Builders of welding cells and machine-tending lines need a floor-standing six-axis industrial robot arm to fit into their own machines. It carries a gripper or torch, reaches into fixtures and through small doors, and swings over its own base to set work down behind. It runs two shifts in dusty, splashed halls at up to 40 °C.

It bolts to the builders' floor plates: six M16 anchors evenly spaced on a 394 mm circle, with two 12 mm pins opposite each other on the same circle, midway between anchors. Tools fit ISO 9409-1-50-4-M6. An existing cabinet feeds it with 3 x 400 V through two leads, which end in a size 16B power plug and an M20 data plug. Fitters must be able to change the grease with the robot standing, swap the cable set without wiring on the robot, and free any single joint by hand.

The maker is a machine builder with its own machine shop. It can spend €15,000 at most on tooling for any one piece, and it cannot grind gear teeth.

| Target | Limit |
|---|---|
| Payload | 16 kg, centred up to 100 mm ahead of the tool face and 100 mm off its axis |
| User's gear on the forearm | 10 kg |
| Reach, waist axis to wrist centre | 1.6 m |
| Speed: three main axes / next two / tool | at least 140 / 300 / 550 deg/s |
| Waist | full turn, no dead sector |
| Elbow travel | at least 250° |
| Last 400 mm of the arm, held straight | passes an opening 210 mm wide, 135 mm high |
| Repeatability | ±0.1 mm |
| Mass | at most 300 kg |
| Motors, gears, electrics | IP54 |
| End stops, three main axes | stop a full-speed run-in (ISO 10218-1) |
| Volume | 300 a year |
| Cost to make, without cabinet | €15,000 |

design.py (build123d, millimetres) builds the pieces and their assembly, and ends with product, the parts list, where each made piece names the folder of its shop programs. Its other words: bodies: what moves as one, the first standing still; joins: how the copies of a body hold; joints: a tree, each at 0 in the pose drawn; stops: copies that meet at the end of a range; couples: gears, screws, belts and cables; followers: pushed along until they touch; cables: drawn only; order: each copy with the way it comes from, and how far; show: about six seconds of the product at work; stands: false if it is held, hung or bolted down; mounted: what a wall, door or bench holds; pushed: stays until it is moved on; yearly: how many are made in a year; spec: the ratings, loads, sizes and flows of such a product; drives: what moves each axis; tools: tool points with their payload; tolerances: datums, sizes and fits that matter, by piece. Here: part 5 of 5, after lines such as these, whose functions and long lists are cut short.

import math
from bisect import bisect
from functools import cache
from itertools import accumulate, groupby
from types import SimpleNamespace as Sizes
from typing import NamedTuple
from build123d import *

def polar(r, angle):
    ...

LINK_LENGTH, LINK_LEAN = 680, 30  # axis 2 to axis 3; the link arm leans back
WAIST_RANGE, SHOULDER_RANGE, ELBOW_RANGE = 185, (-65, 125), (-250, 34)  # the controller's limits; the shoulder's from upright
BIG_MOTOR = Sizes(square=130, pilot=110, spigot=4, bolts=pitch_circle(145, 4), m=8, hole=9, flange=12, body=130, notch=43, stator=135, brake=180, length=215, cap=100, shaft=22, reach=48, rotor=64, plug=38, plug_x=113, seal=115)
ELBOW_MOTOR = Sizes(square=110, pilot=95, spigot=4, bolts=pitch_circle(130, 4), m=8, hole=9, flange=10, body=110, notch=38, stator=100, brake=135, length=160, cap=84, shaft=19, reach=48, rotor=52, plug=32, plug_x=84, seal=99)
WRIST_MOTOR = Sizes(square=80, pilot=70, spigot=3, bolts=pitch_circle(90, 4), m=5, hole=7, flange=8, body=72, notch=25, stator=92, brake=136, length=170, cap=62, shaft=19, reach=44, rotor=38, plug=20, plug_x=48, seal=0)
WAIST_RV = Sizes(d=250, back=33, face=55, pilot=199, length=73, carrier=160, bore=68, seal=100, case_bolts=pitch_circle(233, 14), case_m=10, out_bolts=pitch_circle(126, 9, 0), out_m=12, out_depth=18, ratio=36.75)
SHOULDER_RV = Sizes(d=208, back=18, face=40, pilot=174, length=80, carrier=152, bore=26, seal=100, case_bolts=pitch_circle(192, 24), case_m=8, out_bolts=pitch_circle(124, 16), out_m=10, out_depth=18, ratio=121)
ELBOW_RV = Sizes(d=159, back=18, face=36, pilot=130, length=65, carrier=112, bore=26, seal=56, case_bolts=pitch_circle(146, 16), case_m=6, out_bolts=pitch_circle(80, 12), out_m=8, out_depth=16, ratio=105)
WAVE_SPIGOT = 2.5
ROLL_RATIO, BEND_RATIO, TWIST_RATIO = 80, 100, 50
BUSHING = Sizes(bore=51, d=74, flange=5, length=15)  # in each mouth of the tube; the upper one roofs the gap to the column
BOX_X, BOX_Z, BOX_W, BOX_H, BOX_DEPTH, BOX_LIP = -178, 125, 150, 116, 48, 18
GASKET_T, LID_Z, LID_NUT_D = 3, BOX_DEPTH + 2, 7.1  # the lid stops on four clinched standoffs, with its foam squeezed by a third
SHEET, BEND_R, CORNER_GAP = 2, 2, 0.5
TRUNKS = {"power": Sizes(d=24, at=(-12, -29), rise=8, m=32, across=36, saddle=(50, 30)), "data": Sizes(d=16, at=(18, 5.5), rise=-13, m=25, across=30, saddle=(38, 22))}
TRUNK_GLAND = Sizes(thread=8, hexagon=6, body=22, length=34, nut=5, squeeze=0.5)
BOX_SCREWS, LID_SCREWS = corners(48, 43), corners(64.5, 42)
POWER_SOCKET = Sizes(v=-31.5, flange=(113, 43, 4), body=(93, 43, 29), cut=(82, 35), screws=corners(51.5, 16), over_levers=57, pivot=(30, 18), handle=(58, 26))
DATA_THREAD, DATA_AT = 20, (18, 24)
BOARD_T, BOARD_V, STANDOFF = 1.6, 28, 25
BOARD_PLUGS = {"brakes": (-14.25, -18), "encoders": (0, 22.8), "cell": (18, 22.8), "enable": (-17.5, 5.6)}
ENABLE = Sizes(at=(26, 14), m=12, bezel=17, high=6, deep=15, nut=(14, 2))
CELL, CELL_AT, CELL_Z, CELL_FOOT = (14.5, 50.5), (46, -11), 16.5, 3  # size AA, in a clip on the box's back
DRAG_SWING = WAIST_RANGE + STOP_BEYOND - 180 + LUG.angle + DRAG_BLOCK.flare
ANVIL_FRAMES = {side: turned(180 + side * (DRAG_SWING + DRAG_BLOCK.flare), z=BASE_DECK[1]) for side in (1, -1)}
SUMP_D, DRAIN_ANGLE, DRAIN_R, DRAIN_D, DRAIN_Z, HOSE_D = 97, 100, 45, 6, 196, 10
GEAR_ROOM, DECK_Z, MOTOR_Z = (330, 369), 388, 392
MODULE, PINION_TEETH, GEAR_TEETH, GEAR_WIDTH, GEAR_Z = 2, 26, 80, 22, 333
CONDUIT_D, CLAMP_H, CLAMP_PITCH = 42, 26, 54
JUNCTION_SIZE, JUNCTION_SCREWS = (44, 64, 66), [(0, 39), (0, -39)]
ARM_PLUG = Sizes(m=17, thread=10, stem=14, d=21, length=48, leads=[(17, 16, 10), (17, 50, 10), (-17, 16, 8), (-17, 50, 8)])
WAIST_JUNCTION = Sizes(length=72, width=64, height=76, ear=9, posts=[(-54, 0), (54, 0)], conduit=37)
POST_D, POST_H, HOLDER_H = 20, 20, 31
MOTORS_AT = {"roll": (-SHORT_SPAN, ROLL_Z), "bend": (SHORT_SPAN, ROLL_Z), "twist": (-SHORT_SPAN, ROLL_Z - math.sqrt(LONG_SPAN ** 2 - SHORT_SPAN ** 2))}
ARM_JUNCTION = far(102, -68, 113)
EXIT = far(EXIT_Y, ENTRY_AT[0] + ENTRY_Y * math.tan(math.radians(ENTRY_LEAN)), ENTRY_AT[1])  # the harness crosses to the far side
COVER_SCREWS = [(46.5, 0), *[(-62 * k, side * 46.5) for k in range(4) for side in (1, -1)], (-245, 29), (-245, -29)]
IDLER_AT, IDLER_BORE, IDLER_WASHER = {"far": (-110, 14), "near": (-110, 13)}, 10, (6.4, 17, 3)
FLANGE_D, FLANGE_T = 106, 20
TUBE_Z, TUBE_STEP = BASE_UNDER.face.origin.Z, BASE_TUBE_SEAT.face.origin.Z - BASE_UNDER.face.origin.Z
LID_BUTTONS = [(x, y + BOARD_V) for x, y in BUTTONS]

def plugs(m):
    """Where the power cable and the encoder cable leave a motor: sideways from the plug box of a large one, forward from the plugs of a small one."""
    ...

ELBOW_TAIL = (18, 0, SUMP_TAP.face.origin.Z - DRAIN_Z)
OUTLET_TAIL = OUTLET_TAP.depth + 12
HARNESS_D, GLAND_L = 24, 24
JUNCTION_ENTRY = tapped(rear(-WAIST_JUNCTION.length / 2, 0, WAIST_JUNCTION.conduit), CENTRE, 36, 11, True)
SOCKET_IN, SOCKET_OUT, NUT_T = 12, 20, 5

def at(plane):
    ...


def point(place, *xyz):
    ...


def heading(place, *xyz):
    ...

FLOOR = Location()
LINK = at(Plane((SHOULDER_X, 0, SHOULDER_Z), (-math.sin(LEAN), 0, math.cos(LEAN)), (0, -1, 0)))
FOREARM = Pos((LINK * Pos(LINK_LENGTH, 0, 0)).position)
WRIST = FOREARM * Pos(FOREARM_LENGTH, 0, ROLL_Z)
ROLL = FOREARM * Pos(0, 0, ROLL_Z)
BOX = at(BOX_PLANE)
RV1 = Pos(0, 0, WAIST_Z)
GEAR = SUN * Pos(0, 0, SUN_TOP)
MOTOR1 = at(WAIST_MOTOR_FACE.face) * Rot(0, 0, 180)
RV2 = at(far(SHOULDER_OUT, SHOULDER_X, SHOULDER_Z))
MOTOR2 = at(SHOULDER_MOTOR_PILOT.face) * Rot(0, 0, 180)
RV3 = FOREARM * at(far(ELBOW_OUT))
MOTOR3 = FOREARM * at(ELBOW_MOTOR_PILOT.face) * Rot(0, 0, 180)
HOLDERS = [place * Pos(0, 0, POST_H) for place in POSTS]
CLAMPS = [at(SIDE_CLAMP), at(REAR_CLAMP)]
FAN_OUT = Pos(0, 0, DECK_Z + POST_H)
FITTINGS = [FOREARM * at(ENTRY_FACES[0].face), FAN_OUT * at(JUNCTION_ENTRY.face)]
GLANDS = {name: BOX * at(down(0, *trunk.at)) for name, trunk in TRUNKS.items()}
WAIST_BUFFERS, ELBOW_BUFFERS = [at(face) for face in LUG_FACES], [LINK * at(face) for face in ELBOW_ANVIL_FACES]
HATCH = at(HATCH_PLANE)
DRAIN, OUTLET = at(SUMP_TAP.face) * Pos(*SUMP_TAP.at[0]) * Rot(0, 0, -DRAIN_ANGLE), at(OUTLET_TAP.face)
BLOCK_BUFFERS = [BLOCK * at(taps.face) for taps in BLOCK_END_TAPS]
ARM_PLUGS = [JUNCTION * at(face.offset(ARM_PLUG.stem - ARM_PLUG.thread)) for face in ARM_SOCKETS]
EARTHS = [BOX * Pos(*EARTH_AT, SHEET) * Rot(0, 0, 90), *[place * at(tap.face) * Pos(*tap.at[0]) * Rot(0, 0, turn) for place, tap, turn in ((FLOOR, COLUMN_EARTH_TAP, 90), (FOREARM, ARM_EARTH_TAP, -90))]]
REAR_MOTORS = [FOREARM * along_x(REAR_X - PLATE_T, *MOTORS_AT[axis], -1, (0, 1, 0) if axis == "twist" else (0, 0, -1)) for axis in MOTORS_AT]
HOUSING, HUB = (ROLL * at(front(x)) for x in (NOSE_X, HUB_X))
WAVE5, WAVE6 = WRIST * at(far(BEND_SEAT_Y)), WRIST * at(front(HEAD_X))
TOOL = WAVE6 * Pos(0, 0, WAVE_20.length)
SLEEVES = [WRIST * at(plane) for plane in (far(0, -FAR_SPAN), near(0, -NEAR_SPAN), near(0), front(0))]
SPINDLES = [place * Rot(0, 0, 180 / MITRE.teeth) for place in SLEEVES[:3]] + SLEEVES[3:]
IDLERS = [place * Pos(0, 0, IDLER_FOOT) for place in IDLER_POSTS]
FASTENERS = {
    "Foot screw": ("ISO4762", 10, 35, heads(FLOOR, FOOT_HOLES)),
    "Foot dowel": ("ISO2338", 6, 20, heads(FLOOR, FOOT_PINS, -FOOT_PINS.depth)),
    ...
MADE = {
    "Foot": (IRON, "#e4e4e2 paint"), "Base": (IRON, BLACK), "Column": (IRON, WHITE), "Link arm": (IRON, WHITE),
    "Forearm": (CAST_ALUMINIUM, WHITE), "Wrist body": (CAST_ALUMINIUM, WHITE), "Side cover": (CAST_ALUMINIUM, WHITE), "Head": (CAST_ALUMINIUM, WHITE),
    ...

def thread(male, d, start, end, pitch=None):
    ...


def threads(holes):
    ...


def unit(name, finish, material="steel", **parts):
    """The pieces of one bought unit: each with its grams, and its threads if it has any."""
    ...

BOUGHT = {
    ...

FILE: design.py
    **unit("two-shell harness fan-out housing with slit grommets and strain relief, M36 x 1.5 outlet", "#202020 plastic", "PA6", Waist_junction=(200, threads(JUNCTION_ENTRY))),
    **unit("keyed rectangular power socket, size 16B bulkhead housing, 32 poles and earth, 500 V 16 A", "blackened steel", "aluminium A380", Power_socket=(260,)),
    **unit("keyed encoder socket, 26 poles, M20", "blackened steel", "zinc", Data_socket=(60, [thread(True, 20, (0, 0, 0), (0, 0, -SOCKET_IN), 1.5)])),
    **unit("lock nut M20 x 1.5", "brass", "brass", Data_socket_nut=(8, [thread(False, 20, (0, 0, 0), (0, 0, NUT_T), 1.5)])),
    "Standoff": {"bought": f"STANDOFF M3x{STANDOFF}"}, "Lid standoff": {"bought": "STANDOFF M4x4"},
    **{name: {"bought": f"{standard} {'' if standard == 'ISO2338' else 'M'}{m}x{length}", "finish": "blackened steel" if standard in ("ISO4762", "ISO10642") and name != "Flange screw" or name in ("Blanking screw", "Belt room plug") else "steel"}
       for name, (standard, m, length, places) in FASTENERS.items()},
}


def copies(*names):
    """Copies by name: "Key 1 2" gives Key-1 and Key-2; a fastener's bare name gives all of its copies, any other bare name the first."""
    out = []
    for name in names:
        piece = name.rstrip("0123456789 ")
        numbers = name[len(piece):].split() or range(1, len(FASTENERS[piece][3]) + 1 if piece in FASTENERS else 2)
        out += [f"{piece}-{k}" for k in numbers]
    return out


def numbers(name, first, count):
    return " ".join([name, *map(str, range(first, first + count))])


def motor(size, k=1):
    return [f"{size} {part} {k}" for part in ("motor", "brake", "encoder")]


def sleeve(k):
    return [f"Bearing sleeve {k}", f"Sleeve shim {k}", numbers("Small bearing outer", 2 * k - 1, 2), numbers("Sleeve screw", 4 * k - 3, 4)]


def spindle(k):
    pulley = [f"Wrist pulley {k}", f"Pulley washer {k}", f"Pulley screw {k}"] if k < 4 else ["Twist wave generator"]
    return copies(f"Cross shaft {k}", f"Mitre gear {k}", f"Mitre set screw {k}", f"Bearing spacer {k}", numbers("Key", 2 * k - 1, 2), numbers("Small bearing inner", 2 * k - 1, 2), *pulley)


DRIVE_PULLEYS = ("Long pulley", "Motor pulley 1", "Motor pulley 2")
BODIES = {
    "base": copies("Base"),
    "drag ring": copies("Drag ring", "Drag block", "Drag dowel", "Drag screw"),
    "column": copies("Column", "Waist reducer case", "Waist main bearing 1 2", "Waist case O-ring", "Waist case screw", "Gear bearing outer", "Tube seal", *motor("Main", 1), *motor("Main", 2), "Main motor O-ring 1 2",
                     "Waist motor screw", "Shoulder motor screw", "Column plug", "Waist buffer 1 2", "Waist buffer screw", "Conduit clamp 1 2", "Clamp screw",
                     "Waist junction", "Holder post 3 4", "Post screw", "Conduit fitting 2", "Earth lug 2", "Earth screw 2",
                     "Shoulder reducer case", "Shoulder main bearing 1 2", "Shoulder case O-ring", "Shoulder case screw"),
    "centre gear": copies("Centre gear", "Waist reducer sun", "Gear screw", "Gear bearing inner"),
    "waist rotor": copies("Main rotor 1", "Pinion", "Pinion washer", "Pinion screw"),
    "shoulder rotor": copies("Main rotor 2", "Shoulder input gear", "Input gear screw 1"),
    "link arm": copies("Link arm", "Shoulder reducer carrier", "Shoulder carrier O-ring", "Shoulder clamp ring", "Shoulder output screw", "Elbow reducer carrier", "Elbow carrier O-ring", "Elbow clamp ring", "Elbow output screw",
                       "Link plug", "Holder post 1 2", "Conduit holder 1 2", "Holder screw", "Elbow buffer 1 2", "Elbow buffer screw", "Stop block", "Stop block screw", "Block buffer 1 2", "Buffer screw"),
    "forearm": copies("Forearm", "Elbow reducer case", "Elbow main bearing 1 2", "Elbow case O-ring", "Elbow case screw", *motor("Elbow"), "Elbow motor O-ring", "Elbow motor screw", "Elbow plug", "Belt room plug", "Blanking screw", "Port cap", "Conduit fitting", "Harness gland",
                      "Motor plate", "Plate screw", "Plate dowel", *motor("Wrist", 1), *motor("Wrist", 2), *motor("Wrist", 3), "Rear motor screw", numbers("Motor washer", 1, 12), "Harness junction", "Junction screw", "Arm plug 1 2 3 4", "Short belt 1 2", "Long belt",
                      "Earth lug 3", "Earth screw 3", "Outer shaft bearing outer", "Small bearing outer 9", "Roll housing", "Housing screw", "Roll flexspline", "Window cap"),
    "elbow rotor": copies("Elbow rotor", "Elbow input gear", "Input gear screw 2"),
    **{f"{axis} rotor": copies(f"Wrist rotor {k}", DRIVE_PULLEYS[k - 1], f"Motor set screw {k}") for k, axis in enumerate(MOTORS_AT, 1)},
    "outer shaft": copies("Outer shaft", "Roll pulley", "Roll wave generator", "Key 13 14", "Outer set screw", "Outer shaft bearing inner", "Pulley bearing outer"),
    "middle shaft": copies("Middle shaft", "Bend pulley", "Pulley set screw 1", "Hollow mitre gear", "Mitre set screw 6", "Pulley bearing inner", "Hub bearing inner", "Needle bearing 1 2", "Needle seal", "Key 15 16", "Middle circlip", "Gear spacer"),
    "inner shaft": copies("Inner shaft", "Twist pulley", "Pulley set screw 2", "Mitre gear 5", "Mitre set screw 5", "Key 11 12", "Small bearing inner 9 10", "Inner circlip 1 2 3", "Gear shim"),
    "wrist": copies("Wrist body", "Roll hub", "Roll circular spline", "Hub screw", "Hub bearing outer", "Hub circlip", "Small bearing outer 10", "Nose cap", "Nose cap screw", "Root screw", "Root dowel", *sleeve(1), *sleeve(2), *sleeve(3), "Head bearing inner", "Head spacer",
                    "Bend circular spline", "Fork screw", "Far belt", "Near belt", "Side cover 1 2", "Cover screw", "Wrist plug 1", "Relief plug",
                    "Idler post 1 2", "Idler bearing inner 1 2", "Idler washer 1 2", "Idler screw"),
    "far idler": copies("Idler bearing outer 1"), "near idler": copies("Idler bearing outer 2"),
    "far cross shaft": spindle(1), "near cross shaft": spindle(2), "fork shaft": spindle(3), "head shaft": spindle(4),
    "bend shaft": copies("Bend shaft", "Bend wave generator", "Key 9 10", "Wrist pulley 4", "Pulley washer 4", "Bend shaft screw"),
    "head": copies("Head", "Bend flexspline", "Bend flange screw", "Head bearing outer", *sleeve(4), "Twist flexspline", "Twist flange screw", "Head cap", "Cap screw", "Cap dowel", "Flange seal", "Wrist plug 2 3"),
    "flange": copies("Tool flange", "Twist circular spline", "Flange screw"),
}

X, Y, Z = [1, 0, 0], [0, 1, 0], [0, 0, 1]
BACK, NEAR, DOWN = [-1, 0, 0], [0, -1, 0], [0, 0, -1]


def hinge(name, on, moves, place, axis, limits=None):
    return {"name": name, "type": "hinge", "on": on, "moves": moves, "at": point(place, 0, 0, 0), "axis": axis, **({"range": limits} if limits else {})}


def shaft(body, on, place, axis):
    return hinge(body, on, body, place, axis)


# The ranges are the controller's; the robot works in a guarded cell. A buffer lies a few degrees beyond each limit of axes 1 to 3.
# The buffers take the drive's peak torque, or a run-in at half speed; after a harder one they are renewed, those of the waist through the hatch.
JOINTS = [
    hinge("waist", "base", "column", RV1, Z, [-WAIST_RANGE, WAIST_RANGE]),
    hinge("shoulder", "column", "link arm", RV2, Y, [LINK_LEAN + limit for limit in SHOULDER_RANGE]),
    hinge("elbow", "link arm", "forearm", RV3, Y, list(ELBOW_RANGE)),
    hinge("roll", "forearm", "wrist", HOUSING, X, [-350, 350]),
    hinge("bend", "wrist", "head", WRIST, Y, [-130, 130]),
    hinge("twist", "head", "flange", WAVE6, X, [-350, 350]),
    hinge("drag ring", "base", "drag ring", RV1, Z, [-DRAG_SWING, DRAG_SWING]),
    shaft("centre gear", "column", GEAR, Z), shaft("waist rotor", "column", MOTOR1, Z), shaft("shoulder rotor", "column", MOTOR2, Y), shaft("elbow rotor", "forearm", MOTOR3, Y),
    *[shaft(f"{axis} rotor", "forearm", place, X) for axis, place in zip(MOTORS_AT, REAR_MOTORS)],
    shaft("outer shaft", "forearm", ROLL, X), shaft("middle shaft", "wrist", HUB, X), shaft("inner shaft", "wrist", HUB, X),
    shaft("far cross shaft", "wrist", SLEEVES[0], Y), shaft("near cross shaft", "wrist", SLEEVES[1], Y), shaft("bend shaft", "wrist", WAVE5, Y),
    shaft("fork shaft", "head", SLEEVES[2], Y), shaft("head shaft", "head", SLEEVES[3], X),
    *[shaft(f"{side} idler", "wrist", place, Y) for side, place in zip(IDLER_AT, IDLERS)],
]


def couple(follows, drive, pair, **how):
    return {"follows": follows, "drive": drive, "between": copies(*pair), **how}


COUPLES = [
    couple("centre gear", "waist", ("Waist reducer sun", "Waist reducer carrier"), ratio=-WAIST_RV.ratio, unit=True),
    couple("waist rotor", "centre gear", ("Pinion", "Centre gear"), ratio=-GEAR_TEETH / PINION_TEETH),
    couple("shoulder rotor", "shoulder", ("Shoulder input gear", "Shoulder reducer carrier"), ratio=SHOULDER_RV.ratio, unit=True),
    couple("elbow rotor", "elbow", ("Elbow input gear", "Elbow reducer carrier"), ratio=-ELBOW_RV.ratio, unit=True),
    couple("outer shaft", "roll", ("Roll wave generator", "Roll circular spline"), ratio=ROLL_RATIO + 1, unit=True),
    couple("roll rotor", "outer shaft", ("Long pulley", "Roll pulley"), belt="Short belt-1"),
    couple("bend shaft", "bend", ("Bend wave generator", "Bend flexspline"), ratio=-BEND_RATIO, unit=True),
    couple("far cross shaft", "bend shaft", ("Wrist pulley 1", "Wrist pulley 4"), belt="Far belt-1"),
    couple("middle shaft", "far cross shaft", ("Hollow mitre gear", "Mitre gear 1"), ratio=1),
    couple("bend rotor", "middle shaft", ("Motor pulley 1", "Bend pulley"), belt="Short belt-2"),
    couple("head shaft", "twist", ("Twist wave generator", "Twist circular spline"), ratio=TWIST_RATIO + 1, unit=True),
    couple("fork shaft", "head shaft", ("Mitre gear 3", "Mitre gear 4"), ratio=1),
    couple("near cross shaft", "fork shaft", ("Wrist pulley 2", "Wrist pulley 3"), belt="Near belt-1"),
    couple("inner shaft", "near cross shaft", ("Mitre gear 5", "Mitre gear 2"), ratio=-1),
    couple("twist rotor", "inner shaft", ("Motor pulley 2", "Twist pulley"), belt="Long belt-1"),
    couple("far idler", "bend shaft", ("Idler bearing outer 1", "Wrist pulley 4"), belt="Far belt-1", crossed=True),
    couple("near idler", "fork shaft", ("Idler bearing outer 2", "Wrist pulley 3"), belt="Near belt-1", crossed=True),
]


def drive(joint, size, k, rated, peak, speed, **more):
    return {"joint": joint, "by": copies(f"{size} motor {k}", f"{size} rotor {k}"), "rated": rated, "peak": peak, "speed": speed, "brake": True, **more}


# Each rating is the lower of the reducer's own and the motor's torque x ratio x 0.8; the drives limit the motors' current to the peaks.
# The shafts run through the roll, so motor 5 also turns with axis 4, and motor 6 with axes 4 and 5; each couple counts its own axis only
DRIVES = [drive("waist", "Main", 1, 900, 2450, 156), drive("shoulder", "Main", 2, 960, 2500, 156), drive("elbow", "Elbow", 1, 335, 1000, 156),
          drive("roll", "Wrist", 1, 118, 304, 330), drive("bend", "Wrist", 2, 52, 107, 330, **{"with": "roll"}), drive("twist", "Wrist", 3, 33, 73, 615, **{"with": "bend"})]


def pressed(*pairs):
    return [[*copies(a), *copies(b), "press"] for a, b in pairs]


# Seals, dowels and bearings' inner rings are drawn at their nominal sizes, and grip by their tolerances (m6, k5).
# The inner rings on the three long shafts and the head's are push fits, so that plate, wrist and cartridge draw off for service; retaining rings locate the two shafts that carry a gear
# The flat joints round the grease and under the covers take a liquid gasket, which is left out
SNAPS = [("Hub circlip", "Roll hub"), ("Middle circlip", "Middle shaft"), *[(f"Inner circlip {k}", "Inner shaft") for k in (1, 2, 3)], ("Backup cell", "Cell clip")]
JOINS = [["Lid gasket-1", "Box lid-1", "glue"], ["Gear bearing outer-1", "Column-1", "glue"]] + [[*copies(a), *copies(b), "snap"] for a, b in SNAPS] + pressed(
    ("Cable tube", "Base"), ("Tube seal", "Column"), ("Gear bearing inner", "Centre gear"), ("Port cap", "Forearm"), ("Window cap", "Motor plate"), ("Flange seal", "Head cap"),
    ("Outer shaft bearing outer", "Forearm"), ("Outer shaft bearing inner", "Outer shaft"), ("Pulley bearing outer", "Roll pulley"), ("Pulley bearing inner", "Middle shaft"),
    ("Hub bearing outer", "Roll hub"), ("Hub bearing inner", "Middle shaft"), ("Needle bearing 1", "Middle shaft"), ("Needle bearing 2", "Middle shaft"), ("Needle seal", "Middle shaft"), ("Small bearing outer 9", "Motor plate"), ("Small bearing inner 9", "Inner shaft"),
    ("Head bearing outer", "Head"), ("Head bearing inner", "Bearing sleeve 3"), ("Root dowel", "Roll hub"), ("Small bearing outer 10", "Wrist body"), ("Small bearing inner 10", "Inner shaft"),
    *[(f"Small bearing {part} {k}", f"{seat} {(k + 1) // 2}") for k in range(1, 9) for part, seat in (("outer", "Bearing sleeve"), ("inner", "Cross shaft"))],
    *[(f"{piece} {k}", "Connector box") for piece in ("Standoff", "Lid standoff") for k in range(1, 5)],
    ("Tube bushing 1", "Cable tube"), ("Tube bushing 2", "Cable tube"), *[(f"Idler bearing inner {k}", f"Idler post {k}") for k in (1, 2)],
    *[(f"Button {k}", "Box lid") for k in range(1, len(LID_BUTTONS) + 1)], ("Light pipe", "Box lid"),
    *[(f"{piece} {k}", seat) for piece, seat in (("Foot dowel", "Foot"), ("Drag dowel", "Drag ring"), ("Plate dowel", "Forearm")) for k in (1, 2)], ("Cap dowel", "Head"))


def put(way, travel, *names):
    return {"put": [name for name in names if name[0] == "@"] or copies(*names), "from": way, "travel": travel}


def first(*names):
    return {"put": copies(*names)}


def driven(name):
    """Fasteners go in along their own axes."""
    piece, number = copies(name)[0].rsplit("-", 1)
    standard, m, length, places = FASTENERS[piece]
    return put(heading(places[int(number) - 1], 0, 0, 1), length + 2, name)


def group(name, *stages):
    return {"group": name, "steps": list(stages)}


def rings(name, *which):
    return [" ".join([f"{name} {part}", *map(str, which)]) for part in ("inner", "outer")]


def whole_motor(size, k=1):
    return first(*motor(size, k), f"{size} rotor {k}")


def cartridge(k):
    """A cross shaft in its sleeve, with its mitre gear, keys and shim."""
    out, inward, side = heading(SLEEVES[k - 1], 0, 0, 1), heading(SLEEVES[k - 1], 0, 0, -1), heading(SPINDLES[k - 1], 1, 0, 0)
    return group(f"cartridge {k}", first(f"Bearing sleeve {k}"), put(inward, 12, *rings("Small bearing", 2 * k - 1)), put(out, 25, f"Bearing spacer {k}"), put(out, 12, *rings("Small bearing", 2 * k)), put(inward, 55, f"Cross shaft {k}"),
                 put(side, 8, numbers("Key", 2 * k - 1, 2)), put(inward, 22, f"Mitre gear {k}"), put(side, 12, f"Mitre set screw {k}"), put(inward, 48, f"Sleeve shim {k}"))


def belt_stage(k, belt, out, *pulleys):
    """A wrist belt goes onto its pulleys before their washers close them; its idler follows. pulleys: the number and the screw of each."""
    return [put(out, 22, *[f"Wrist pulley {n}" for n, screw in pulleys]), put(out, 14, belt), put(out, 5, *[f"Pulley washer {n}" for n, screw in pulleys]), *[driven(screw) for n, screw in pulleys],
            put(out, 25, f"@idler {k}"), put(out, 5, f"Idler washer {k}"), driven(f"Idler screw {k}")]


def buffers(name, places, screws):
    return [stage for k, place in enumerate(places, 1) for stage in (put(heading(place, 0, 0, 1), 5, f"{name} {k}"), driven(numbers(screws, 2 * k - 1, 2)))]


def rear_motor(k):
    return [put(BACK, 60, f"@wrist motor {k}"), put(BACK, 5, numbers("Motor washer", 4 * k - 3, 4)), driven(numbers("Rear motor screw", 4 * k - 3, 4))]


ORDER = [
    group("drag ring", first("Drag ring"), driven("Drag dowel"), put(Z, 20, "Drag block"), driven("Drag screw")),
    first("Base"), put(Z, 90, "@drag ring"), put(DOWN, 10, "Drain elbow"), put(heading(OUTLET, 0, 0, 1), OUTLET_TAIL + 4, "Grease outlet"),
    put(Z, 190, "Cable tube"), put(DOWN, 20, "Tube bushing 1"), put(Z, 90, "White ring"), driven("Ring screw"),
    group("centre gear", first("Centre gear"), put(Z, 14, *rings("Gear bearing"))),
    group("waist reducer", first("Waist reducer case", "Waist reducer carrier", "Waist main bearing 1 2", "Waist reducer sun"), put(Z, 10, "@centre gear"), driven("Gear screw"), put(Z, 70, "Waist case O-ring"), put(DOWN, 5, "Waist carrier O-ring")),
    group("column", first("Column"), put(DOWN, 90, "Tube seal"), put(DOWN, 80, "@waist reducer"), driven("Waist case screw"), driven("Column plug 1 2"), driven("Column plug 3"),
          *buffers("Waist buffer", WAIST_BUFFERS, "Waist buffer screw")),
    put(Z, 160, "@column"), driven("Waist carrier screw"), put(Z, 20, "Tube bushing 2"), put(heading(HATCH, 0, 0, 1), 5, "Hatch cover"), driven("Hatch screw"),
    group("foot", first("Foot"), driven("Foot dowel")), put(DOWN, 20, "@foot"), driven("Foot screw"),
    group("motor 1", whole_motor("Main", 1), put(DOWN, 55, "Main motor O-ring 1"), put(DOWN, 50, "Pinion"), put(DOWN, 12, "Pinion washer"), driven("Pinion screw")), put(Z, 310, "@motor 1"), driven("Waist motor screw"),
    group("shoulder reducer", first("Shoulder reducer case", "Shoulder reducer carrier", "Shoulder main bearing 1 2", "Shoulder input gear"), put(Y, 75, "Shoulder case O-ring"), put(NEAR, 5, "Shoulder carrier O-ring")),
    put(NEAR, 180, "@shoulder reducer"), driven("Shoulder case screw"),
    group("motor 2", whole_motor("Main", 2), put(NEAR, 55, "Main motor O-ring 2")), put(Y, 240, "@motor 2"), driven("Shoulder motor screw"), driven("Input gear screw 1"),
    group("stop block", first("Stop block"), *buffers("Block buffer", BLOCK_BUFFERS, "Buffer screw")),
    group("link arm", first("Link arm"), *buffers("Elbow buffer", ELBOW_BUFFERS, "Elbow buffer screw"), put(Y, 5, "@stop block"), driven("Stop block screw")),
    put(NEAR, 100, "@link arm"), put(NEAR, 120, "Shoulder clamp ring"), driven("Shoulder output screw"),
    # the forearm's drives, on the bench
    group("outer shaft", first("Outer shaft"), put(DOWN, 8, "Key 14")),
    group("roll drive", first("Roll flexspline", "Roll circular spline", "Roll wave generator"), put(BACK, 70, "@outer shaft"), driven("Outer set screw 2")),
    group("hub", first("Roll hub"), put(X, 14, *rings("Hub bearing")), put(X, 6, "Hub circlip")),
    group("middle shaft", first("Middle shaft"), put(BACK, 82, "Needle bearing 1"), put(X, 16, "Needle bearing 2"), put(X, 5, "Needle seal"), put(X, 42, "Middle circlip")),
    group("roll pulley", first("Roll pulley"), put(BACK, 8, *rings("Pulley bearing"))),
    group("inner shaft", first("Inner shaft"), put(X, 78, "Inner circlip 1"), put(X, 78, "Gear shim"), put(DOWN, 8, "Key 12"), put(X, 78, "Mitre gear 5"), driven("Mitre set screw 5"), put(X, 14, "Inner circlip 2")),
    *[group(f"wrist motor {k}", whole_motor("Wrist", k), put(X, 45, DRIVE_PULLEYS[k - 1]), driven(f"Motor set screw {k}")) for k in (1, 2, 3)],
    group("motor plate", first("Motor plate"), put(X, 10, *rings("Small bearing", 9))),
    *[cartridge(k) for k in (1, 2, 3, 4)],
    *[group(f"idler {k}", first(f"Idler post {k}"), put(out, 10, *rings("Idler bearing", k))) for k, out in enumerate((Y, NEAR), 1)],
    group("head", first("Head"), put(NEAR, 10, *rings("Head bearing")), put(X, 110, "@cartridge 4"), driven(numbers("Sleeve screw", 13, 4)),
          put(X, 55, "Twist flexspline", "Twist circular spline", "Twist wave generator"), driven("Twist flange screw"), driven("Cap dowel"), put(X, 30, "Head cap"), driven("Cap screw"), put(X, 12, "Flange seal"),
          put(X, 6, "Tool flange"), driven("Flange screw"), put(Y, 35, "Bend flexspline", "Bend circular spline", "Bend wave generator"), driven("Bend flange screw"), driven("Wrist plug 2"), driven("Wrist plug 3")),
    group("bend shaft", first("Bend shaft"), put(X, 8, "Key 9 10")),
    group("forearm", first("Forearm"), put(BACK, 75, *rings("Outer shaft bearing")), put(X, 430, "@roll drive"), put(X, 55, "Roll housing"), driven("Housing screw"), put(X, 12, "@hub"), driven("Hub screw"), driven("Root dowel"),
          put(BACK, 600, "@middle shaft"), put(X, 32, "Gear spacer"), put(DOWN, 8, "Key 16"), put(X, 28, "Hollow mitre gear"), driven("Mitre set screw 6"),
          put(DOWN, 8, "Key 13"), put(BACK, 65, "@roll pulley"), driven("Outer set screw 1"), put(BACK, 50, "Short belt 1"),
          put(DOWN, 8, "Key 15"), put(BACK, 40, "Bend pulley"), put(NEAR, 16, "Pulley set screw 1"), put(BACK, 35, "Short belt 2"),
          put(X, 660, "@inner shaft"), put(DOWN, 8, "Key 11"), put(BACK, 28, "Twist pulley"), put(DOWN, 18, "Pulley set screw 2"), put(BACK, 20, "Long belt"),
          # The three belts hang on the shafts' pulleys; each is held open through the plate's window while its motor's pulley slides into it.
          driven("Plate dowel"), put(BACK, 15, "@motor plate"), driven("Plate screw"), *rear_motor(1), *rear_motor(2), *rear_motor(3), put(BACK, 12, "Window cap"),
          put(Y, 10, "Harness junction"), driven("Junction screw"), put(Y, 10, "Earth lug 3"), driven("Earth screw 3"),
          put(NEAR, 12, "Port cap"), driven("Elbow plug"), driven("Belt room plug"), driven("Blanking screw"),
          put(X, 165, "Wrist body"), driven("Root screw"), put(X, 175, *rings("Small bearing", 10)), put(X, 170, "Inner circlip 3"), put(X, 170, "Nose cap"), driven("Nose cap screw"),
          put(Z, 12, "Relief plug"), driven("Wrist plug 1"), put(Y, 65, "@cartridge 1"), driven(numbers("Sleeve screw", 1, 4)), put(NEAR, 65, "@cartridge 2"), driven(numbers("Sleeve screw", 5, 4)),
          {"put": ["@head"], "path": [[0, -WAVE_SPIGOT - 0.1, 0], [115, 0, 0]]}, driven("Fork screw"), put(Z, 85, "Head spacer"), put(NEAR, 65, "@cartridge 3"), driven(numbers("Sleeve screw", 9, 4)), put(Y, 45, "@bend shaft"),
          *belt_stage(1, "Far belt", Y, (1, "Pulley screw 1"), (4, "Bend shaft screw")), *belt_stage(2, "Near belt", NEAR, (2, "Pulley screw 2"), (3, "Pulley screw 3")),
          put(NEAR, 25, "Side cover 1"), driven(numbers("Cover screw", 1, len(COVER_SCREWS))), put(Y, 25, "Side cover 2"), driven(numbers("Cover screw", len(COVER_SCREWS) + 1, len(COVER_SCREWS))),
          put(NEAR, 40, "Elbow case O-ring"), put(NEAR, 110, "Elbow reducer case", "Elbow reducer carrier", "Elbow main bearing 1 2", "Elbow input gear"), driven("Elbow case screw"), put(NEAR, 5, "Elbow carrier O-ring"),
          put(Y, 100, "Elbow motor O-ring"), put(Y, 150, *motor("Elbow"), "Elbow rotor"), driven("Elbow motor screw"), driven("Input gear screw 2")),
    put(Y, 60, "@forearm"), put(NEAR, 100, "Elbow clamp ring"), driven("Elbow output screw"), driven("Link plug"),
    # The harness: its four plugs go through the forearm one after the other; fitting and gland then close round it and are screwed in.
    put(heading(FITTINGS[0], 0, 0, 1), 14, "Conduit fitting 1"), put(Y, 14, "Harness gland"), put(X, 14, "Arm plug 1 2 3 4"),
    put(NEAR, 100, "Holder post 1 2"), put(NEAR, 100, "Conduit holder 1 2"), driven("Holder screw"),
    put(NEAR, 10, "Conduit clamp 1"), driven("Clamp screw 1 2"), put(BACK, 10, "Conduit clamp 2"), driven("Clamp screw 3 4"),
    group("waist junction", first("Waist junction"), put(BACK, 14, "Conduit fitting 2")),
    put(Z, 220, "Earth lug 2"), put(Z, 220, "Earth screw 2"), put(Z, 240, "Holder post 3 4"), put(Z, 220, "@waist junction"), put(Z, 220, "Post screw"),
    group("box", first("Connector box"), put(X, 10, "Standoff 1 2 3 4"),
          *[{"put": copies(f"Lid standoff {k}"), "path": [[5, 0, 0], [0, math.copysign(20, x), 0], [-20, 0, 0]]} for k, (x, y) in enumerate(LID_SCREWS, 1)],
          put(X, 12, "Power gland", "Data gland"), put(BACK, 50, "Power gland nut", "Data gland nut"), put(Y, 15, "Data socket"), {"put": copies("Data socket nut"), "path": [[0, -18, 0], [-45, 0, 0]]}),
    put(BACK, 45, "@box"), driven("Box screw"), {"put": copies("Earth lug 1"), "path": [[-15, 0, 0], [0, -10, 0], [-40, 0, 0]]}, driven("Earth screw 1"),
    put(BACK, 55, "Cell clip"), driven("Clip screw"), put(BACK, 50, "Brake board"), driven("Board screw"), put(BACK, 45, "Backup cell"),
    group("lid", first("Box lid"), put(X, 5, "Lid gasket"), put(BACK, 20, numbers("Button", 1, len(LID_BUTTONS))), put(BACK, 25, "Light pipe"), put(BACK, 18, "Power socket", "Enabling button"),
          driven("Socket screw"), put(X, 15, "Power socket nut 1 2 3 4", "Enabling button nut")),
    put(BACK, 25, "@lid"), driven("Lid screw"),
]


def way(body, place, *points):
    """Places that a cable passes, each with its heading if that is given."""
    return [[body, point(place, *p[:3]), *([heading(place, *p[3])] if p[3:] else [])] for p in points]


def cable(d, *stretches):
    return {"d": d, "finish": "black rubber", "through": [stop for stretch in stretches for stop in stretch]}


def trunk(name, *loop):
    """From its gland, once round the inside of the base and up the hollow waist into the column's junction."""
    size = TRUNKS[name]
    return cable(size.d, way("base", GLANDS[name], (0, 0, -TRUNK_GLAND.thread, Z), (0, 0, TRUNK_GLAND.length, Z)),
                 way("base", FLOOR, *loop, (size.rise, 0, TUBE_Z - BUSHING.flange - 4, Z)), way("column", FAN_OUT, (size.rise, 0, 0, Z)))


def cores(d, name, *points):
    """A trunk's cores inside the box, slack between its gland and its socket; they are drawn as one strand"""
    return cable(d, way("base", BOX, (*TRUNKS[name].at, TRUNK_GLAND.thread, Z), *points))


def tail(k, start, *points):
    """One of the harness's four ends, from its place in the gland to its plug."""
    return cable(ARM_PLUG.leads[k][2], way("forearm", FOREARM * at(EXIT), (*start, GLAND_L, Z)), way("forearm", FOREARM, *points), way("forearm", ARM_PLUGS[k], (0, 0, ARM_PLUG.length, DOWN)))


def lead(d, body, place, m, k, *points):
    """From a junction to a motor's power plug (k = 0) or encoder plug (k = 1)."""
    return cable(d, way(body, FOREARM if body == "forearm" else FLOOR, *points), way(body, place, (*plugs(m)[k], Z if m is WRIST_MOTOR else Y)))


def wrist_lead(n, k, start, low):
    """Round the motor plate's edge and across under the upper motors; start: its height at the junction, low: where it crosses."""
    x, y, z = point(FOREARM.inverse() * REAR_MOTORS[n], *plugs(WRIST_MOTOR)[k])
    lane, out = x + LEAD_BEND, ARM_Y + 8 + 12 * k
    crossing, (back, across) = [(lane, 70, low)] * (y < 0), polar(LEAD_BEND, 45)
    return lead(7 - k, "forearm", REAR_MOTORS[n], WRIST_MOTOR, k, (ARM_X - BOX_SIDE, out, start, BACK), (lane + 8, out + 8, (start + low) / 2 + 8), *crossing,
                (lane, y + LEAD_BEND, z, NEAR), (x + back, y + LEAD_BEND - across, z))


def board_wire(d, plug, *points, high=7):
    x, y = BOARD_PLUGS[plug]
    return cable(d, way("base", BOX, *points, (x, y + BOARD_V, STANDOFF + BOARD_T + high, DOWN)))


def earth_wire(body, place, lug, *points):
    return {**cable(3, way(body, place, *points), way(body, lug, (0, 14, 2.6, NEAR))), "finish": "#6aa121 plastic"}


LEAD_BEND = 26
JUNCTION_REAR, JUNCTION_TOP = -WAIST_JUNCTION.length / 2, DECK_Z + POST_H + WAIST_JUNCTION.height
ARM_X, ARM_Y, ARM_Z = ARM_JUNCTION.origin
SOCKET_END, DATA_END = LID_Z + SHEET - SOCKET_IN, SOCKET_IN - BOX_W / 2
BOX_END, BOX_SIDE = JUNCTION_SIZE[1] / 2, JUNCTION_SIZE[0] / 2
# The conduit is of highly flexible polyurethane: its loops, 410 long at the shoulder and 560 at the elbow, bend to about two diameters. The elbow's clears the link arm over the whole range.
CONDUIT = [way("column", FITTINGS[1], (0, 0, 2, Z)), way("column", FLOOR, (-105, 17, 448), (-158, 56, 445), (-201, 125, 461), (-262, 168, 428), (-292, 140, 361), (-262, 75, 332), (-200, 2, 371)),
           way("column", CLAMPS[1], (0, 0, CLAMP_H, BACK)), way("column", FLOOR, (-178, -115, 380), (-141, -152, 381), (-93, -171, 380), (-43, -181, 374), (7, -188, 368)),
           way("column", CLAMPS[0], (0, 0, CLAMP_H, X)), way("column", FLOOR, (127, -186, 367), (173, -187, 365), (224, -197, 381), (258, -207, 415), (275, -213, 460)),
           way("link arm", FLOOR, (273, -209, 509), (256, -195, 553)), way("link arm", HOLDERS[0], (0, 0, HOLDER_H, X)), way("link arm", LINK, (190, 0, 184), (440, 0, 182), (560, 0, 174)),
           way("link arm", HOLDERS[1], (0, 0, HOLDER_H, X)),
           way("forearm", FOREARM, (-8, -195, 39), (4, -218, 86), (35, -252, 112), (76, -283, 122), (123, -293, 121), (179, -271, 107), (206, -224, 91), (200, -170, 77), (172, -128, 64)),
           way("forearm", FITTINGS[0], (0, 0, 2, DOWN))]
# Supply, from the cabinet, which is left out: six servo drives, 3 x 400 V, 16 A peak on axes 1 and 2, 8 A on axis 3, 5 A on axes 4 to 6; brakes 24 V, 4 A; encoders 5 V, 1 A.
# The breakers, the overload trips and the brakes' clamping are in the cabinet too.
# Power socket, 27 of its 32 poles: three phases and a brake line for each motor, two brake returns and the service 24 V; earth has a contact of its own.
# The power trunk has 1.5 mm2 cores for axes 1 and 2 and 0.75 mm2 for the rest. Data socket: 5 V, the backup cell's line, and a serial pair and a winding probe for each motor.
# Earth goes to the socket's shell and so to the lid, to screws of its own in base, column and forearm, and in each power lead to the motor's frame.
# The stop button, guard and enabling switch act on two channels in the cabinet: they cut the drives and the brakes' 24 V, and the brakes close by their springs.
# The board in the connector box taps the six brake lines: its buttons release one brake each from the fused service 24 V, with the arm slung.
# The enabling button's contact lies in that feed ahead of all six transistors, so a shorted one holds no brake open; the lamp shows a welded contact.
# No lead fits another's socket on that board: brakes JST XH with 8 poles, enabling button VH, cell XH with 2 poles, encoders PH.
# A 3.6 V cell beside it backs up the encoders for about 20 months without mains.
# Each trunk is clamped in the box's back and in the waist's junction, with over 1 m of free length between them, and so twists by 175 degrees a metre at most.
# The harness is one finished part: the trunks go down the tube and out through the window and the glands with their crimped contacts, which then click into the sockets' inserts.
# Its other end has four plugs of 21, which pass conduit and forearm one after the other: two for two motors and brakes each (9 poles and earth), two for two encoders and probes each.
# The waist's junction feeds motors 1 and 2; the harness in the conduit carries the rest to the forearm's junction, which feeds motors 3 to 6.
CABLES = [
    trunk("power", (-60, 47, 99), (25, 78, 86), (103, 41, 54), (113, -47, 30), (53, -116, 27), (-38, -126, 28), (-99, -59, 28), (-71, 23, 60), (-6, 28, 121)),
    trunk("data", (-65, 8, 140), (3, 56, 150), (84, 70, 137), (138, 17, 101), (124, -60, 70), (68, -120, 53), (-15, -130, 49), (-65, -66, 70), (-39, -10, 126)),
    cores(5, "power", (-4, -21, 27), (17, -15, 31), (33, -29, 26), (26, -48, 17), (5, -51, 13), (-14, -43, 20), (-20, -38, SOCKET_END, Z)),
    cores(4, "data", (12, 10, 20), (-9, 20, 19), (-36, 16, 17), (DATA_END, DATA_AT[0], DATA_AT[1] - 4, BACK)),
    cable(HOSE_D, way("base", DRAIN, (*ELBOW_TAIL, X)), way("base", OUTLET, (0, 0, -OUTLET_TAIL, Z))),  # the grease hose
    earth_wire("base", BOX, EARTHS[0], (-36, POWER_SOCKET.v, SOCKET_END, DOWN), (-42, -36, 24), (-55, -42, 13), (-69, -38, 10), (-69, -23, 6)),
    earth_wire("column", FAN_OUT, EARTHS[1], (-20, -WAIST_JUNCTION.width / 2, 12, NEAR), (-40, -53, 18), (-69, -56, 23), (-91, -62, 5)),
    earth_wire("forearm", FOREARM, EARTHS[2], (ARM_X + BOX_SIDE, ARM_Y + 33, ARM_Z, X), (-28, 135, 122), (-18, 132, 141), (-16, 118, 152), (-25, 107, 153)),
    board_wire(4, "brakes", (-30, -20, SOCKET_END, DOWN), (-40, -22, 21), (-55, -12, 21), (-53, 1, 37), (-17, 9, 42)),
    board_wire(3, "encoders", (DATA_END, DATA_AT[0] + 3, DATA_AT[1] + 6, X), (-53, 27, 33), (-52, 42, 38), (-42, 52, 41), (-24, 52, 43), (-9, 51, 43)),
    board_wire(3, "enable", (*ENABLE.at, LID_Z + SHEET - ENABLE.deep, DOWN), (20, 14, 29), (7, 18, 31), (1, 23, 41), (-10, 29, 46), high=11),
    board_wire(2, "cell", (CELL_AT[0], 10, SHEET + CELL_Z + CELL[0] / 2, Z), (44, 14, 36), (24, 34, 42), (18, 44, 43)),
    lead(11, "column", MOTOR1, BIG_MOTOR, 0, (JUNCTION_REAR, 24, 472, BACK), (-112, 59, 462), (-144, 136, 467), (-146, 179, 537)),
    lead(7, "column", MOTOR1, BIG_MOTOR, 1, (JUNCTION_REAR, 10, 472, BACK), (-96, 43, 477), (-124, 104, 473), (-138, 159, 522)),
    lead(11, "column", MOTOR2, BIG_MOTOR, 0, (22, 10, JUNCTION_TOP, Z), (36, 41, 532), (64, 96, 528), (90, 143, 502), (120, 192, 499)),
    lead(7, "column", MOTOR2, BIG_MOTOR, 1, (6, 10, JUNCTION_TOP, Z), (28, 37, 538), (55, 100, 535), (75, 141, 491), (121, 174, 491)),
    cable(CONDUIT_D, *CONDUIT),
    cable(HARNESS_D, *CONDUIT, way("forearm", FOREARM * at(EXIT), (0, 0, -10, Z), (0, 0, GLAND_L, Z))),
    tail(0, (-5, 0), (111, 139, 66), (77, 145, 84), (43, 129, 94)), tail(1, (5, 0), (123, 144, 63), (88, 162, 79), (48, 158, 92)),
    tail(2, (0, -7.5), (118, 143, 80), (86, 148, 111), (49, 129, 127)), tail(3, (0, 7.5), (131, 156, 61), (104, 181, 100), (58, 166, 125)),
    lead(9, "forearm", MOTOR3, ELBOW_MOTOR, 0, (ARM_X - 14, ARM_Y + 18, ARM_Z - BOX_END, DOWN), (-133, 111, 18), (-179, 134, -43), (-131, 159, -77)),
    lead(7, "forearm", MOTOR3, ELBOW_MOTOR, 1, (ARM_X + 12, ARM_Y + 18, ARM_Z - BOX_END, DOWN), (-105, 136, 34), (-160, 142, -3), (-136, 135, -57)),
    *[wrist_lead(n, k, ARM_Z + start, low) for n, (start, low) in enumerate(((0, 35), (20, 57), (-20, 0))) for k in (0, 1)],
]

product = {
    "name": "Six-axis industrial robot arm, 16 kg payload, 1.6 m reach",
    "yearly": 300,
    "pieces": {**{name: {"folder": name.lower().replace(" ", "_"), "material": material, "finish": finish} for name, (material, finish) in MADE.items()}, **BOUGHT},
    "bodies": BODIES,
    "joins": JOINS,
    "joints": JOINTS,
    "couples": COUPLES,
    "followers": [{"joint": "drag ring", "between": copies("Drag block", "Waist buffer 1 2"), "pushed": True}],
    "stops": [{"joint": "drag ring", "at": side * DRAG_SWING, "between": copies("Drag block", "Base")} for side in ANVIL_FRAMES],
    "drives": DRIVES,
    "tools": [{"on": "Tool flange-1", "at": point(TOOL, 0, 0, FLANGE_T), "payload_kg": 16}],
    "cables": CABLES,
    "order": ORDER,
    "show": [{"move": {"waist": -50, "shoulder": 55, "elbow": -25, "bend": 60}, "seconds": 1.4}, {"move": {"shoulder": 70, "elbow": -30, "bend": 50, "twist": 90}, "seconds": 0.7},
             {"move": {"waist": 10, "shoulder": 25, "elbow": -35, "roll": 90, "bend": -75}, "seconds": 1.2}, {"move": {"waist": 75, "shoulder": 65, "elbow": -30, "roll": 0, "bend": 55, "twist": -270}, "seconds": 1.4},
             {"move": {"waist": 0, "shoulder": 0, "elbow": 0, "bend": 0, "twist": 0}, "seconds": 1.4}],
    "stands": False,
    "mounted": ["Foot-1"],
    "tolerances": {"together": [["Drag ring", "Drag block"]]},
    # The IP number is that of the box, the plugs, the motors and the gear rooms; base and link arm are open and drain.
    "spec": {"grams": 235000, "volts": 400, "ip": 54, "mates": [["Tool flange-1", "PCD 50"]]},
}
